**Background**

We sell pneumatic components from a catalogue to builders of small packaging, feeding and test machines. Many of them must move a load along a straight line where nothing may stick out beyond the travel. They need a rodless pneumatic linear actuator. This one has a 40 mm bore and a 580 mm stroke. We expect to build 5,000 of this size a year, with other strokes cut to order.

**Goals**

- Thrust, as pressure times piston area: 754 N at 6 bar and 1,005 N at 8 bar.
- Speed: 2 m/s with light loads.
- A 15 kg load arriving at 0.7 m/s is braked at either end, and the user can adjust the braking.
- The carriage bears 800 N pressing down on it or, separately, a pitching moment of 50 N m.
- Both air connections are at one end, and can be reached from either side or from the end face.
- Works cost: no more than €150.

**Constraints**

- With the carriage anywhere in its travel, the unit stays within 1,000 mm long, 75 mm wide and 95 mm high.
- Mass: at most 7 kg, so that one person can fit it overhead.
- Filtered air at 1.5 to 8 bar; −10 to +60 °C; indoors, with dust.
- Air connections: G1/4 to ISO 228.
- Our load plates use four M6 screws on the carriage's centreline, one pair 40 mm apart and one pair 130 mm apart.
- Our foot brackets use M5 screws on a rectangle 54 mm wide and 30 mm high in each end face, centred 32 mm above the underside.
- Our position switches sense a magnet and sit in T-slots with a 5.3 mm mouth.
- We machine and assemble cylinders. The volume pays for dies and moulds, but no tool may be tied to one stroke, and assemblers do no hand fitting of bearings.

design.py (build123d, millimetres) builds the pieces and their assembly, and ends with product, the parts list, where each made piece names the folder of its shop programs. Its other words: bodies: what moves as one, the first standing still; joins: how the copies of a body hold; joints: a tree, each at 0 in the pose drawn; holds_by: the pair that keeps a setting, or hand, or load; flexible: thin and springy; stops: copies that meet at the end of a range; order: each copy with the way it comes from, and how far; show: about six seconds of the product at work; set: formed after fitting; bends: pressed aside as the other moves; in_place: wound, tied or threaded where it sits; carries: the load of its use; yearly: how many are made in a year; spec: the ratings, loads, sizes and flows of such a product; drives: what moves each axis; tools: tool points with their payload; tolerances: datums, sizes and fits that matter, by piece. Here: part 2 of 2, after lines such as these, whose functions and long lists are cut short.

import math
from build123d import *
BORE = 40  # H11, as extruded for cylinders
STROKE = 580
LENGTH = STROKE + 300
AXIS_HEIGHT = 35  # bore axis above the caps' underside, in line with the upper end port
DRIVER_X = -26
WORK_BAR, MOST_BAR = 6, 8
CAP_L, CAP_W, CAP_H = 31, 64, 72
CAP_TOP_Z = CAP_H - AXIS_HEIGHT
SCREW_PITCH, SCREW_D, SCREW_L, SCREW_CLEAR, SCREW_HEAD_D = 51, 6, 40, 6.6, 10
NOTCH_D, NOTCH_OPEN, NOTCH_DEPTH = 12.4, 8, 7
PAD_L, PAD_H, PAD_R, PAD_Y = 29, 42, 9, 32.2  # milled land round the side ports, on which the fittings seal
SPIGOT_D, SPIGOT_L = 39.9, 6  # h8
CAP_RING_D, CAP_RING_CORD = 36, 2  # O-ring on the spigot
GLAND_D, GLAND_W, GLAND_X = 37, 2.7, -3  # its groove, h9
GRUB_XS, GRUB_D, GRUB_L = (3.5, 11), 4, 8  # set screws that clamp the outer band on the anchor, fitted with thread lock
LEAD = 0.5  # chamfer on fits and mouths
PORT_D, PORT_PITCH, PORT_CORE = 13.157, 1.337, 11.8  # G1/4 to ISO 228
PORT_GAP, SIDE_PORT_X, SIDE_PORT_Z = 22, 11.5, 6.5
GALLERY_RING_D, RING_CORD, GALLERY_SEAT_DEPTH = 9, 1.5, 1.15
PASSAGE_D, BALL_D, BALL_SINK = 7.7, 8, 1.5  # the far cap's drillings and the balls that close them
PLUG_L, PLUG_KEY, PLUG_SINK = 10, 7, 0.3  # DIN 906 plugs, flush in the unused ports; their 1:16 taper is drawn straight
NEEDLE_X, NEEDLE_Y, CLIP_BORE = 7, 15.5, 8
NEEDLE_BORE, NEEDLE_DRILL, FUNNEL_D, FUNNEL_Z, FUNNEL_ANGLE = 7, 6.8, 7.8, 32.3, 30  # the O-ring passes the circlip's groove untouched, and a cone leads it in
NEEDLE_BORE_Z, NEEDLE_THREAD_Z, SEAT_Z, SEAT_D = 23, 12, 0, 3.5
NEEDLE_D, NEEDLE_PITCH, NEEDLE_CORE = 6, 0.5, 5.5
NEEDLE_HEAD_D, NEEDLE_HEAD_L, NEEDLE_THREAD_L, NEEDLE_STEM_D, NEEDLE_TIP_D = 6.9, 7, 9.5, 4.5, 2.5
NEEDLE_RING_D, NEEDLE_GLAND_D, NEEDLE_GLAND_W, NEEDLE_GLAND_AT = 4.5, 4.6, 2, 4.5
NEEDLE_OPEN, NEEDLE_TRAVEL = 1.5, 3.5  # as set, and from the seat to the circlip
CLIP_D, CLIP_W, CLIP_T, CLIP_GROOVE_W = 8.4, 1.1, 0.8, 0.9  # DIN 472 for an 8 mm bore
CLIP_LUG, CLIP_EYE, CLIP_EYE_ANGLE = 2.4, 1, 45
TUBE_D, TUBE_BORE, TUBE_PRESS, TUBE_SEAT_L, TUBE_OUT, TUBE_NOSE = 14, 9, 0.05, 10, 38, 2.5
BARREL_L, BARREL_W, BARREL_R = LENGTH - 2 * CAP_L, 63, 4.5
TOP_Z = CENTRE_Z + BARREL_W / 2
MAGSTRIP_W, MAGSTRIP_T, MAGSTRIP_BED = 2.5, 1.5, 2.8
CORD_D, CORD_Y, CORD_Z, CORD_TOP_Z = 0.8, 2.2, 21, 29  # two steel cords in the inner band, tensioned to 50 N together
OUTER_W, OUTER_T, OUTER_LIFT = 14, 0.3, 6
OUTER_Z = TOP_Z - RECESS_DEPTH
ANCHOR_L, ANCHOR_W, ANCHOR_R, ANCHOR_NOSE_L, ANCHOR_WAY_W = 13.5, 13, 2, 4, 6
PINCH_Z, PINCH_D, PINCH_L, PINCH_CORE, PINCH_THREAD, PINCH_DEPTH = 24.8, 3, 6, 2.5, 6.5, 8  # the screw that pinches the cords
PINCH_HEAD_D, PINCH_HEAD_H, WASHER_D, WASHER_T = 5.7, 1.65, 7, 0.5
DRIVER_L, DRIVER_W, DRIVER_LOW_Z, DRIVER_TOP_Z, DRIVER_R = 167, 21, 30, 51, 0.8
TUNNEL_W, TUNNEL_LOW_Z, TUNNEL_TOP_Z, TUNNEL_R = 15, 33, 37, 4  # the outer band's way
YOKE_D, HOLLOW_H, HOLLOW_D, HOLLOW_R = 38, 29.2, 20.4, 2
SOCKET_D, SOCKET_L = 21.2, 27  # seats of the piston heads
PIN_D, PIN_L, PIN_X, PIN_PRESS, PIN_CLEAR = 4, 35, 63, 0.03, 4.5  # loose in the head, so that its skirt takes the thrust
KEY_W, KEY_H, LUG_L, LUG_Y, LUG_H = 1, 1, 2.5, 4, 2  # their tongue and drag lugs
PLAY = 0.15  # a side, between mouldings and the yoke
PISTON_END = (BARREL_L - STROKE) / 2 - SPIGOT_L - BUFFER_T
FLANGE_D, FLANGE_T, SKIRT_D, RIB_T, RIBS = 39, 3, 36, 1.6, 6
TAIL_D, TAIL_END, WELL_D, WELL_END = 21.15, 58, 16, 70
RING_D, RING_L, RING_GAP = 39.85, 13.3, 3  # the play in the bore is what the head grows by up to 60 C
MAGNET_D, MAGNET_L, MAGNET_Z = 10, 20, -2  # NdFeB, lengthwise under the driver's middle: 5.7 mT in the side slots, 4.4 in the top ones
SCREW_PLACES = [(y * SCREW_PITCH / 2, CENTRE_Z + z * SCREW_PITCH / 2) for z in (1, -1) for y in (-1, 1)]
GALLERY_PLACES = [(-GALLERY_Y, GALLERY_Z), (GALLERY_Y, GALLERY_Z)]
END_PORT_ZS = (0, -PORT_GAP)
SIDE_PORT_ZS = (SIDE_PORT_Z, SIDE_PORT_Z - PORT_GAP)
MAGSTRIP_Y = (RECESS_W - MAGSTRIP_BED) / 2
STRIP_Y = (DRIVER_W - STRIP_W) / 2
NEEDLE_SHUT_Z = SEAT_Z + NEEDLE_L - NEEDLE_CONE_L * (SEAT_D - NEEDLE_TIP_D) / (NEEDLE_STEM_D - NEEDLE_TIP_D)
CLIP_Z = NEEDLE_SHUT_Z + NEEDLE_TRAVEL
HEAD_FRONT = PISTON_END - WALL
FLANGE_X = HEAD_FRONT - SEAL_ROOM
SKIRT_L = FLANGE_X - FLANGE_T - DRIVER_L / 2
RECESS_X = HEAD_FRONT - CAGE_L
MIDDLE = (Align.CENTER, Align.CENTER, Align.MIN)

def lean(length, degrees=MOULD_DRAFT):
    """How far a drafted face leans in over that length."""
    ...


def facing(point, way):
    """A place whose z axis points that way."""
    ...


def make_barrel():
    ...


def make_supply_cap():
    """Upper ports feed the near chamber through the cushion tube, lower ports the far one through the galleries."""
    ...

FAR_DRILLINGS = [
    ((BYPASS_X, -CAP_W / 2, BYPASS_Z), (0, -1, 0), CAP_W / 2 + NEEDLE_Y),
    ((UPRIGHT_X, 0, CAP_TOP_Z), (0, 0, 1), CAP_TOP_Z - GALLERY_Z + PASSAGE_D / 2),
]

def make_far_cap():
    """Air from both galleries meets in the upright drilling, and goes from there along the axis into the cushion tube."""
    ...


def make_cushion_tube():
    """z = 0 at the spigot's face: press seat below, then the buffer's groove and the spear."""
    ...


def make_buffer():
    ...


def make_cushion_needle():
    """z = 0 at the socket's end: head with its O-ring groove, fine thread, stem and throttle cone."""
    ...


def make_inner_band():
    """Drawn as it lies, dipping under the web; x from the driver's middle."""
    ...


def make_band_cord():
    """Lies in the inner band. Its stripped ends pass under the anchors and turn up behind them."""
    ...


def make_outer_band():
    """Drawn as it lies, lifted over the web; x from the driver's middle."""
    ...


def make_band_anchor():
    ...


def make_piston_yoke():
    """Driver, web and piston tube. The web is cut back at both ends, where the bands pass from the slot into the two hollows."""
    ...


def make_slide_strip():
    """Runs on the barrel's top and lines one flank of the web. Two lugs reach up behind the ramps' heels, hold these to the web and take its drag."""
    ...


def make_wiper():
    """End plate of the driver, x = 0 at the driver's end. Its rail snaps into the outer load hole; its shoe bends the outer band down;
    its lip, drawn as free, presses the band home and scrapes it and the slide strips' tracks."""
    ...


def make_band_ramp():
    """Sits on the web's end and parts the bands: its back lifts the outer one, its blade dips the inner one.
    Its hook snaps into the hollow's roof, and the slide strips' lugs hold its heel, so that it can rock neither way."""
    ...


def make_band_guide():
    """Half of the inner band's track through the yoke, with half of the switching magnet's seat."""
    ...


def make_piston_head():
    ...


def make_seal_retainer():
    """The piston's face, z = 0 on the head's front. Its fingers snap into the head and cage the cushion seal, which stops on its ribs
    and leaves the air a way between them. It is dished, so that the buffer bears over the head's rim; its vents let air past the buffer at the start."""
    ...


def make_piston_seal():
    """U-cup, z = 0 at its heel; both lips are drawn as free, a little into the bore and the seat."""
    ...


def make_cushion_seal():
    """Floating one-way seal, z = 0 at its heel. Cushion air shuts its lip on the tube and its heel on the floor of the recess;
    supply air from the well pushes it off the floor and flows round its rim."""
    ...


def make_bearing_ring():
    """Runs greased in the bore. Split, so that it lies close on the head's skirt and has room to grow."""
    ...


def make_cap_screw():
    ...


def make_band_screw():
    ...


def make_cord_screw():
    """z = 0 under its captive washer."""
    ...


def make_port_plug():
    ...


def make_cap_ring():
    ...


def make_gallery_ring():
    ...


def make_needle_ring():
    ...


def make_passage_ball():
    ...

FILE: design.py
def make_circlip():
    with BuildPart() as clip:
        with BuildSketch():
            Circle(CLIP_D / 2)
            Circle(CLIP_D / 2 - CLIP_W, mode=Mode.SUBTRACT)
            Polygon((0, 0), *[(CLIP_D, side * lean(CLIP_D, CLIP_EYE_ANGLE)) for side in (-1, 1)], align=None, mode=Mode.SUBTRACT)
            with PolarLocations((CLIP_D - CLIP_LUG) / 2, 2, -CLIP_EYE_ANGLE, 2 * CLIP_EYE_ANGLE, endpoint=True):
                Circle(CLIP_LUG / 2)
                Circle(CLIP_EYE / 2, mode=Mode.SUBTRACT)
        extrude(amount=CLIP_T)
    return clip.part


def make_head_pin():
    with BuildPart() as pin:
        Cylinder(PIN_D / 2, PIN_L, align=MIDDLE)
        chamfer(pin.edges().filter_by(GeomType.CIRCLE), 0.4)
    return pin.part


def make_magnet():
    with BuildPart() as magnet:
        Cylinder(MAGNET_D / 2, MAGNET_L, align=MIDDLE)
        chamfer(magnet.edges().filter_by(GeomType.CIRCLE), 0.2)
    return magnet.part


def make_magnetic_strip():
    with BuildPart() as strip:
        Box(BARREL_L - 1, MAGSTRIP_W, MAGSTRIP_T)
    return strip.part


if __name__ == "__main__":
    axis = Pos(0, 0, AXIS_HEIGHT)
    slide = axis * Pos(DRIVER_X, 0, 0)
    caps = supply, far = [axis * Rot(Z=turn) * Pos(BARREL_L / 2, 0, 0) for turn in (0, 180)]
    ends = [slide * Rot(Z=turn) for turn in (0, 180)]
    along, across = Rot(Y=90), Rot(X=90)  # a round piece's axis toward +x, toward -y
    needle_top = NEEDLE_SHUT_Z + NEEDLE_OPEN
    plug_places = [supply * facing((SIDE_PORT_X, PLUG_SINK - PAD_Y, z), (0, -1, 0)) for z in SIDE_PORT_ZS]
    plug_places += [supply * Pos(CAP_L - PLUG_SINK, 0, z) * along for z in END_PORT_ZS]
    ball_places = [far * facing(mouth, way) * Pos(0, 0, -BALL_SINK - BALL_D / 2) for mouth, way, _ in FAR_DRILLINGS]

    cushion_tube, buffer, needle, anchor = make_cushion_tube(), make_buffer(), make_cushion_needle(), make_band_anchor()
    strip, wiper, ramp, guide = make_slide_strip(), make_wiper(), make_band_ramp(), make_band_guide()
    head, retainer, bearing_ring = make_piston_head(), make_seal_retainer(), make_bearing_ring()
    piston_seal, cushion_seal = make_piston_seal(), make_cushion_seal()
    cap_screw, band_screw, cord_screw, plug, pin = make_cap_screw(), make_band_screw(), make_cord_screw(), make_port_plug(), make_head_pin()
    cap_ring, gallery_ring, needle_ring, circlip = make_cap_ring(), make_gallery_ring(), make_needle_ring(), make_circlip()
    passage_ball, magnetic_strip, cord = make_passage_ball(), make_magnetic_strip(), make_band_cord()

    assembly = Compound(children=[
        axis * make_barrel(),  # Barrel-1
        supply * make_supply_cap(),  # Supply cap-1
        far * make_far_cap(),  # Far cap-1
        slide * make_inner_band(),  # Inner band-1
        *[slide * Pos(0, side * CORD_Y, 0) * cord for side in (-1, 1)],  # Band cord
        slide * make_outer_band(),  # Outer band-1
        *[axis * Pos(0, side * MAGSTRIP_Y, OUTER_Z - MAGSTRIP_T / 2) * magnetic_strip for side in (-1, 1)],  # Magnetic strip
        *[cap * anchor for cap in caps],  # Band anchor
        *[cap * Pos(ANCHOR_L + CORD_D, 0, PINCH_Z) * along * cord_screw for cap in caps],  # Cord screw
        *[cap * Pos(x, 0, OUTER_Z + OUTER_T + GRUB_L) * band_screw for cap in caps for x in GRUB_XS],  # Band screw
        *[cap * Pos(CAP_L - NOTCH_DEPTH, y, z) * along * cap_screw for cap in caps for y, z in SCREW_PLACES],  # Cap screw
        *[cap * Pos(GLAND_X, 0, 0) * along * cap_ring for cap in caps],  # Cap O-ring
        *[cap * Pos(GALLERY_SEAT_DEPTH / 2, y, z) * along * gallery_ring for cap in caps for y, z in GALLERY_PLACES],  # Gallery O-ring
        *[place * plug for place in plug_places],  # Port plug
        *[place * passage_ball for place in ball_places],  # Passage ball
        *[cap * Pos(-SPIGOT_L, 0, 0) * Rot(Y=-90) * cushion_tube for cap in caps],  # Cushion tube
        *[cap * Pos(-SPIGOT_L, 0, 0) * Rot(Y=-90) * buffer for cap in caps],  # Buffer
        *[cap * Pos(NEEDLE_X, NEEDLE_Y, needle_top) * needle for cap in caps],  # Cushion needle
        *[cap * Pos(NEEDLE_X, NEEDLE_Y, needle_top - NEEDLE_GLAND_AT) * needle_ring for cap in caps],  # Needle O-ring
        *[cap * Pos(NEEDLE_X, NEEDLE_Y, CLIP_Z) * circlip for cap in caps],  # Circlip
        slide * make_piston_yoke(),  # Piston yoke-1
        *[end * strip for end in ends],  # Slide strip
        *[end * Pos(DRIVER_L / 2, 0, 0) * wiper for end in ends],  # Wiper
        *[end * ramp for end in ends],  # Band ramp
        *[end * guide for end in ends],  # Band guide
        slide * Pos(-MAGNET_L / 2, 0, MAGNET_Z) * along * make_magnet(),  # Magnet-1
        *[end * Pos(DRIVER_L / 2, 0, 0) * along * head for end in ends],  # Piston head
        *[end * Pos(PIN_X, PIN_L / 2, 0) * across * pin for end in ends],  # Head pin
        *[end * Pos(DRIVER_L / 2 + PLAY, 0, 0) * along * bearing_ring for end in ends],  # Bearing ring
        *[end * Pos(FLANGE_X, 0, 0) * along * piston_seal for end in ends],  # Piston seal
        *[end * Pos(RECESS_X, 0, 0) * along * cushion_seal for end in ends],  # Cushion seal
        *[end * Pos(HEAD_FRONT, 0, 0) * along * retainer for end in ends],  # Seal retainer
    ])


def both(*names):
    return [f"{name}-{n}" for name in names for n in (1, 2)]


def thread(d, pitch, start, end, male=False):
    return {"male": male, "d": d, "pitch": pitch, "from": list(start), "to": list(end)}


def cap_steps(cap, n, out):
    """Fitting out one cap; out is +1 for the supply cap and -1 for the far one."""
    inward, up = [-out, 0, 0], [0, 0, 1]
    return [
        {"put": [cap]},
        {"put": [f"Cushion tube-{n}"], "from": inward, "travel": 15},
        {"put": [f"Buffer-{n}"], "from": inward, "travel": 45},
        {"put": [f"Cap O-ring-{n}"], "from": inward, "travel": 50},
        {"put": [f"Gallery O-ring-{2 * n - 1}", f"Gallery O-ring-{2 * n}"], "from": inward, "travel": 10},
        {"group": f"throttle {n}", "steps": [{"put": [f"Cushion needle-{n}"]}, {"put": [f"Needle O-ring-{n}"], "from": up, "travel": 8}]},
        {"put": [f"@throttle {n}"], "from": up, "travel": 42},
        {"put": [f"Circlip-{n}"], "from": up, "travel": 5},
    ]


def piston_end_steps(n, out):
    """Closing one end of the yoke with its piston head."""
    way = [out, 0, 0]
    return [
        {"group": f"head {n}", "steps": [
            {"put": [f"Piston head-{n}"]},
            {"put": [f"Bearing ring-{n}"], "from": [-out, 0, 0], "travel": 40},
            {"put": [f"Piston seal-{n}"], "from": way, "travel": 10},
            {"put": [f"Cushion seal-{n}"], "from": way, "travel": 12},
            {"put": [f"Seal retainer-{n}"], "from": way, "travel": 10}]},
        {"put": [f"@head {n}"], "from": way, "travel": 30},
        {"put": [f"Head pin-{n}"], "from": [0, -1, 0], "travel": 40},
    ]


THRUST_PER_BAR = math.pi * BORE**2 / 4 / 10
TRAVEL = [-STROKE / 2 - DRIVER_X, STROKE / 2 - DRIVER_X]
NEEDLE_TURNS = [-360 * NEEDLE_OPEN / NEEDLE_PITCH, 360 * (NEEDLE_TRAVEL - NEEDLE_OPEN) / NEEDLE_PITCH]
NEEDLE_THREAD_TOP = -NEEDLE_HEAD_L - 3 * NEEDLE_PITCH
SEAT_THREAD = thread(NEEDLE_D, NEEDLE_PITCH, (NEEDLE_X, NEEDLE_Y, NEEDLE_BORE_Z), (NEEDLE_X, NEEDLE_Y, NEEDLE_THREAD_Z))
PORT_FACES = [[CAP_L, 0, -PORT_GAP / 2], *[[SIDE_PORT_X, side * PAD_Y, sum(SIDE_PORT_ZS) / 2] for side in (-1, 1)]]
CAPS = [("Supply cap-1", 1, 1, "right throttle"), ("Far cap-1", 2, -1, "left throttle")]

product = {
    "name": "Rodless pneumatic cylinder, linear axis 40 x 580",
    "yearly": 5000,
    "pieces": {
        "Barrel": {"folder": "barrel", "material": "aluminium 6063-T6", "finish": "anodised aluminium"},
        "Supply cap": {"folder": "supply_cap", "material": "aluminium A356", "finish": "#b4bfcc paint", "threads": [SEAT_THREAD]},
        "Far cap": {"folder": "far_cap", "material": "aluminium A356", "finish": "#b4bfcc paint", "threads": [SEAT_THREAD]},
        "Inner band": {"folder": "inner_band", "material": "TPU", "finish": "#3c64b4 plastic",
                       "set": True},  # extruded straight over its cords: its dip is elastic and takes no set
        "Outer band": {"folder": "outer_band", "material": "stainless spring steel 301", "finish": "stainless steel",
                       "flexible": True},  # flat when free; its hump is elastic
        "Band anchor": {"folder": "band_anchor", "material": "sintered steel", "finish": "blackened steel"},
        "Cushion tube": {"folder": "cushion_tube", "material": "aluminium 6061-T6", "finish": "aluminium"},
        "Buffer": {"folder": "buffer", "material": "rubber NBR", "finish": "black rubber"},
        "Cushion needle": {"folder": "cushion_needle", "material": "brass C360", "finish": "brass",
                           "threads": [thread(NEEDLE_D, NEEDLE_PITCH, (0, 0, NEEDLE_THREAD_TOP), (0, 0, NEEDLE_THREAD_TOP - NEEDLE_THREAD_L), male=True)]},
        "Piston yoke": {"folder": "piston_yoke", "material": "aluminium 6061-T6", "finish": "anodised aluminium"},
        "Slide strip": {"folder": "slide_strip", "material": "acetal (POM)", "finish": "black plastic"},
        "Wiper": {"folder": "wiper", "material": "TPU", "finish": "black plastic"},
        "Band ramp": {"folder": "band_ramp", "material": "acetal (POM)", "finish": "white plastic"},
        "Band guide": {"folder": "band_guide", "material": "acetal (POM)", "finish": "white plastic"},
        "Piston head": {"folder": "piston_head", "material": "acetal (POM)", "finish": "#e6e2cc plastic"},
        "Seal retainer": {"folder": "seal_retainer", "material": "acetal (POM)", "finish": "#e6e2cc plastic"},
        "Bearing ring": {"folder": "bearing_ring", "material": "acetal (POM)", "finish": "dark grey plastic"},
        "Piston seal": {"folder": "piston_seal", "material": "TPU", "finish": "#c8862d plastic"},
        "Cushion seal": {"folder": "cushion_seal", "material": "TPU", "finish": "#c8862d plastic"},
        "Cap screw": {"bought": f"ISO4762 M{SCREW_D}x{SCREW_L}", "finish": "zinc steel"},
        "Band screw": {"bought": f"ISO4026 M{GRUB_D}x{GRUB_L}", "finish": "blackened steel"},
        "Cord screw": {"bought": f"button head screw M{PINCH_D}x{PINCH_L} with captive washer ISO 10644, thread lock", "material": "steel", "finish": "zinc steel", "grams": 0.7,
                       "threads": [thread(PINCH_D, 0.5, (0, 0, 0), (0, 0, WASHER_T - PINCH_L), male=True)]},
        "Band cord": {"bought": f"galvanised steel cord 7x7, {CORD_D} mm, primed for polyurethane", "material": "steel", "finish": "zinc steel", "grams": 2.3, "flexible": True},
        "Port plug": {"bought": "hexagon socket taper plug DIN 906 R1/4 with sealing coat", "material": "steel", "finish": "zinc steel", "grams": 7,
                      "threads": [thread(PORT_D, PORT_PITCH, (0, 0, 0), (0, 0, -PLUG_L), male=True)]},
        "Cap O-ring": {"bought": f"ORING {CAP_RING_D}x{CAP_RING_CORD}", "material": "rubber NBR"},
        "Gallery O-ring": {"bought": f"ORING {GALLERY_RING_D}x{RING_CORD}", "material": "rubber NBR"},
        "Needle O-ring": {"bought": f"ORING {NEEDLE_RING_D}x{RING_CORD}", "material": "rubber NBR"},
        "Passage ball": {"bought": f"BALL {BALL_D}"},
        "Circlip": {"bought": "internal circlip DIN 472 8 x 0.8", "material": "spring steel", "finish": "blackened steel", "grams": 0.15, "flexible": True},
        "Head pin": {"bought": f"ISO2338 {PIN_D}x{PIN_L}"},
        "Magnet": {"bought": f"MAGNET {MAGNET_D}x{MAGNET_L}"},
        "Magnetic strip": {"bought": "rubber-bonded ferrite magnetic strip 2.5 x 1.5, self-adhesive", "material": "rubber", "finish": "black rubber", "grams": 11},
    },
    "bodies": {
        "barrel": ["Barrel-1"],
        "piston": ["Piston yoke-1", "Magnet-1", *both("Slide strip", "Wiper", "Band ramp", "Band guide", "Piston head", "Head pin",
                                                      "Bearing ring", "Piston seal", "Cushion seal", "Seal retainer")],
        **{throttle: [f"Cushion needle-{n}", f"Needle O-ring-{n}"] for _, n, _, throttle in CAPS},
    },
    "joins": [
        *[[strip, "Barrel-1", "glue"] for strip in both("Magnetic strip")],
        *[[f"Cushion tube-{n}", cap, "press"] for cap, n, _, _ in CAPS],
        *[[f"Passage ball-{n}", "Far cap-1", "press"] for n in (1, 2)],
        *[[f"Circlip-{n}", cap, "snap"] for cap, n, _, _ in CAPS],
        *[[pin, "Piston yoke-1", "press"] for pin in both("Head pin")],
        *[[clip, "Piston yoke-1", "snap"] for clip in both("Wiper", "Band ramp")],
        *[[f"Seal retainer-{n}", f"Piston head-{n}", "snap"] for n in (1, 2)],
        *[["Inner band-1", cord, "overmould"] for cord in both("Band cord")],  # in the extruder's crosshead
    ],
    "joints": [
        {"name": "stroke", "type": "slide", "on": "barrel", "moves": "piston", "at": [DRIVER_X, 0, AXIS_HEIGHT], "axis": [1, 0, 0], "range": TRAVEL},
        *[{"name": throttle, "type": "screw", "on": "barrel", "moves": throttle, "pitch": NEEDLE_PITCH, "axis": [0, 0, 1], "range": NEEDLE_TURNS,
           "at": [out * (BARREL_L / 2 + NEEDLE_X), out * NEEDLE_Y, AXIS_HEIGHT + NEEDLE_BORE_Z], "holds_by": [f"Needle O-ring-{n}", cap]}
          for cap, n, out, throttle in CAPS],
    ],
    "stops": [
        {"joint": "stroke", "at": TRAVEL[1], "between": ["Seal retainer-1", "Buffer-1"]},
        {"joint": "stroke", "at": TRAVEL[0], "between": ["Seal retainer-2", "Buffer-2"]},
        *[{"joint": throttle, "at": at, "between": [f"Cushion needle-{n}", stop]}
          for cap, n, _, throttle in CAPS for at, stop in zip(NEEDLE_TURNS, (cap, f"Circlip-{n}"))],
    ],
    # The bands' dip and hump travel with the piston, and only ramps, guides, wipers, rings and piston seals touch them.
    "bends": [
        *[[band, piece] for band in ["Inner band-1", *both("Band cord")]
          for piece in ["Piston yoke-1", *both("Band ramp", "Band guide", "Bearing ring", "Piston head", "Piston seal", "Seal retainer")]],
        *[["Outer band-1", piece] for piece in ["Piston yoke-1", *both("Band ramp", "Wiper", "Slide strip")]],
    ],
    # Supply: air at 1.5 to 8 bar, from the user's valve to the two open G1/4 ports. The drive has no electrics of its own.
    # Thrust is rated as pressure times piston area; the seals' friction takes about a tenth of it.
    "drives": [{"joint": "stroke", "by": ["Barrel-1", "Piston head-1"], "rated": round(WORK_BAR * THRUST_PER_BAR), "peak": round(MOST_BAR * THRUST_PER_BAR), "speed": 2000}],
    "tools": [{"on": "Piston yoke-1", "at": [DRIVER_X, 0, AXIS_HEIGHT + DRIVER_TOP_Z], "payload_kg": 15}],  # an estimate of what the cushions brake from 0.7 m/s; full speed is for light loads
    "carries": [{"on": ["Piston yoke-1"], "newtons": 800}],
    "order": [
        {"put": ["Barrel-1"]},
        {"put": both("Magnetic strip"), "from": [0, 0, 1], "travel": 5},
        {"group": "piston", "steps": [
            {"put": ["Piston yoke-1"]},
            *[{"put": [f"Band ramp-{n}"], "from": [out, 0, 0], "travel": 70} for n, out in ((1, 1), (2, -1))],
            *[{"put": [f"Slide strip-{n}"], "path": [[0, 0, -LUG_H - PLAY], [0, side * YOKE_D / 2, 0]]} for n, side in ((1, 1), (2, -1))],  # greased, to stay until the barrel shuts them in
            {"group": "guide", "steps": [{"put": ["Band guide-1"]}, {"put": ["Magnet-1"], "from": [-1, 0, 0], "travel": 12}]},
            {"put": ["@guide"], "from": [1, 0, 0], "travel": 96},
            *piston_end_steps(1, 1),
            {"put": ["Band guide-2"], "from": [-1, 0, 0], "travel": 86},
            *piston_end_steps(2, -1)]},
        {"put": ["@piston"], "from": [-1, 0, 0], "travel": BARREL_L / 2 + DRIVER_X + PISTON_END + 5},
        {"put": both("Band cord"), "in_place": "threaded"},  # they come inside the band
        {"put": ["Inner band-1"], "in_place": "threaded"},  # its end is fed through the piston before both enter the barrel
        {"put": both("Band anchor"), "from": [0, 0, 1], "travel": 12},
        {"put": ["Cord screw-1"], "from": [1, 0, 0], "travel": 10},
        {"put": ["Cord screw-2"], "from": [-1, 0, 0], "travel": 10},  # tightened while the cords' tails are pulled with 50 N; these are then trimmed
        {"put": ["Outer band-1"], "in_place": "threaded"},
        {"put": ["Wiper-1"], "from": [1, 0, 0], "travel": 25},
        {"put": ["Wiper-2"], "from": [-1, 0, 0], "travel": 25},
        {"group": "supply end", "steps": [
            *cap_steps("Supply cap-1", 1, 1),
            {"put": both("Port plug"), "from": [0, -1, 0], "travel": 12},
            {"put": ["Port plug-3", "Port plug-4"], "from": [1, 0, 0], "travel": 12}]},
        {"put": ["@supply end"], "from": [1, 0, 0], "travel": 70},
        {"put": [f"Cap screw-{n}" for n in (1, 2, 3, 4)], "from": [1, 0, 0], "travel": 50},
        {"group": "far end", "steps": [
            *cap_steps("Far cap-1", 2, -1),
            {"put": ["Passage ball-1"], "from": [0, 1, 0], "travel": 12},
            {"put": ["Passage ball-2"], "from": [0, 0, 1], "travel": 12}]},
        {"put": ["@far end"], "from": [-1, 0, 0], "travel": 70},
        {"put": [f"Cap screw-{n}" for n in (5, 6, 7, 8)], "from": [-1, 0, 0], "travel": 50},
        {"put": [f"Band screw-{n}" for n in (1, 2, 3, 4)], "from": [0, 0, 1], "travel": 12},
    ],
    "show": [
        {"move": {"stroke": TRAVEL[1]}, "seconds": 1.2},
        {"move": {"stroke": TRAVEL[0]}, "seconds": 1.8},
        {"move": {"stroke": TRAVEL[1]}, "seconds": 1.8},
        {"move": {"stroke": 0}, "seconds": 1.2},
    ],
    "tolerances": {
        **{cap: {"general": "ISO 2768-mK", "datums": [[0, 0, CAP_TOP_Z - 3], [1 - SPIGOT_L, SPIGOT_D / 2, 0]],
                 "features": [{"at": [-1, 0, 0], "d": TUBE_D, "size": "H7", "position": 0.05},
                              *[{"at": [x, SPIGOT_D / 2, 0], "d": SPIGOT_D, "size": "h8"} for x in (-1, 1 - SPIGOT_L)],
                              {"at": [GLAND_X, 0, 0], "d": GLAND_D, "size": "h9", "position": 0.05, "ra": 1.6},
                              {"at": [NEEDLE_X, NEEDLE_Y, NEEDLE_BORE_Z + 3], "d": NEEDLE_BORE, "size": "H8", "ra": 0.8},
                              *[{"at": face, "place": 0.1, "ra": 3.2} for face in port_faces]]} for cap, port_faces in (("Supply cap", PORT_FACES), ("Far cap", []))},
        # The barrel's wall runs between the slide strips and the bearing rings: its tracks, the strips' thickness and the yoke's sockets set that play
        "Barrel": {"general": "ISO 2768-cL", "datums": [[0, 0, -BORE / 2]],
                   "features": [{"at": [0, 0, -BORE / 2], "size": "H11", "ra": 0.4}, *[{"at": [0, side * STRIP_Y, TOP_Z], "place": 0.15} for side in (-1, 1)]]},
        "Slide strip": {"datums": [[0, DRIVER_W / 2 - LEAD, DRIVER_LOW_Z]], "features": [{"at": [0, STRIP_Y, TOP_Z], "place": 0.07}]},
        "Piston yoke": {"general": "ISO 2768-mK", "datums": [[0, DRIVER_W / 2 - LEAD, DRIVER_LOW_Z], [0, DRIVER_W / 2, TUNNEL_LOW_Z]],
                        "features": [{"at": [end * (PIN_X + 10), SOCKET_D / 2, 0], "size": "H8", "position": 0.1} for end in (-1, 1)]},
        "Piston head": {"general": "ISO 2768-mK", "features": [{"at": [TAIL_D / 2, 0, -10], "size": "h9"},
                                                               {"at": [SKIRT_D / 2, 0, SKIRT_L / 2], "size": "h9", "position": 0.05}]},
        "Bearing ring": {"general": "ISO 2768-fH", "features": [{"at": [RING_D / 2, 0, RING_L / 2], "size": "js9"},
                                                                {"at": [SKIRT_D / 2, 0, RING_L / 2], "size": "JS9"}]},
        "Cushion tube": {"general": "ISO 2768-fH", "features": [{"at": [TUBE_D / 2, 0, TUBE_OUT / 2], "size": "h8", "ra": 0.8},
                                                                {"at": [(TUBE_D + TUBE_PRESS) / 2, 0, -TUBE_SEAT_L / 2], "size": "h6"}]},
    },
    "spec": {
        "size": [LENGTH, CAP_W, AXIS_HEIGHT + DRIVER_TOP_Z],
        "grams": 5418,
        "celsius": [-10, 60],
        "mates": [["Supply cap-1", "G1/4"], ["Piston yoke-1", "M6"]],
        "loads": [{"in": "Barrel-1", "bar": MOST_BAR}, {"joint": "stroke", "newtons": round(MOST_BAR * THRUST_PER_BAR)}],
        "flows": [{"of": "air", "bar": MOST_BAR, "bore": 6, "in": [BARREL_L / 2 + SIDE_PORT_X, PAD_Y - 3, AXIS_HEIGHT + z],
                   "out": [out * (BARREL_L / 2 - 100), 0, AXIS_HEIGHT]} for z, out in zip(SIDE_PORT_ZS, (1, -1))],
    },
}
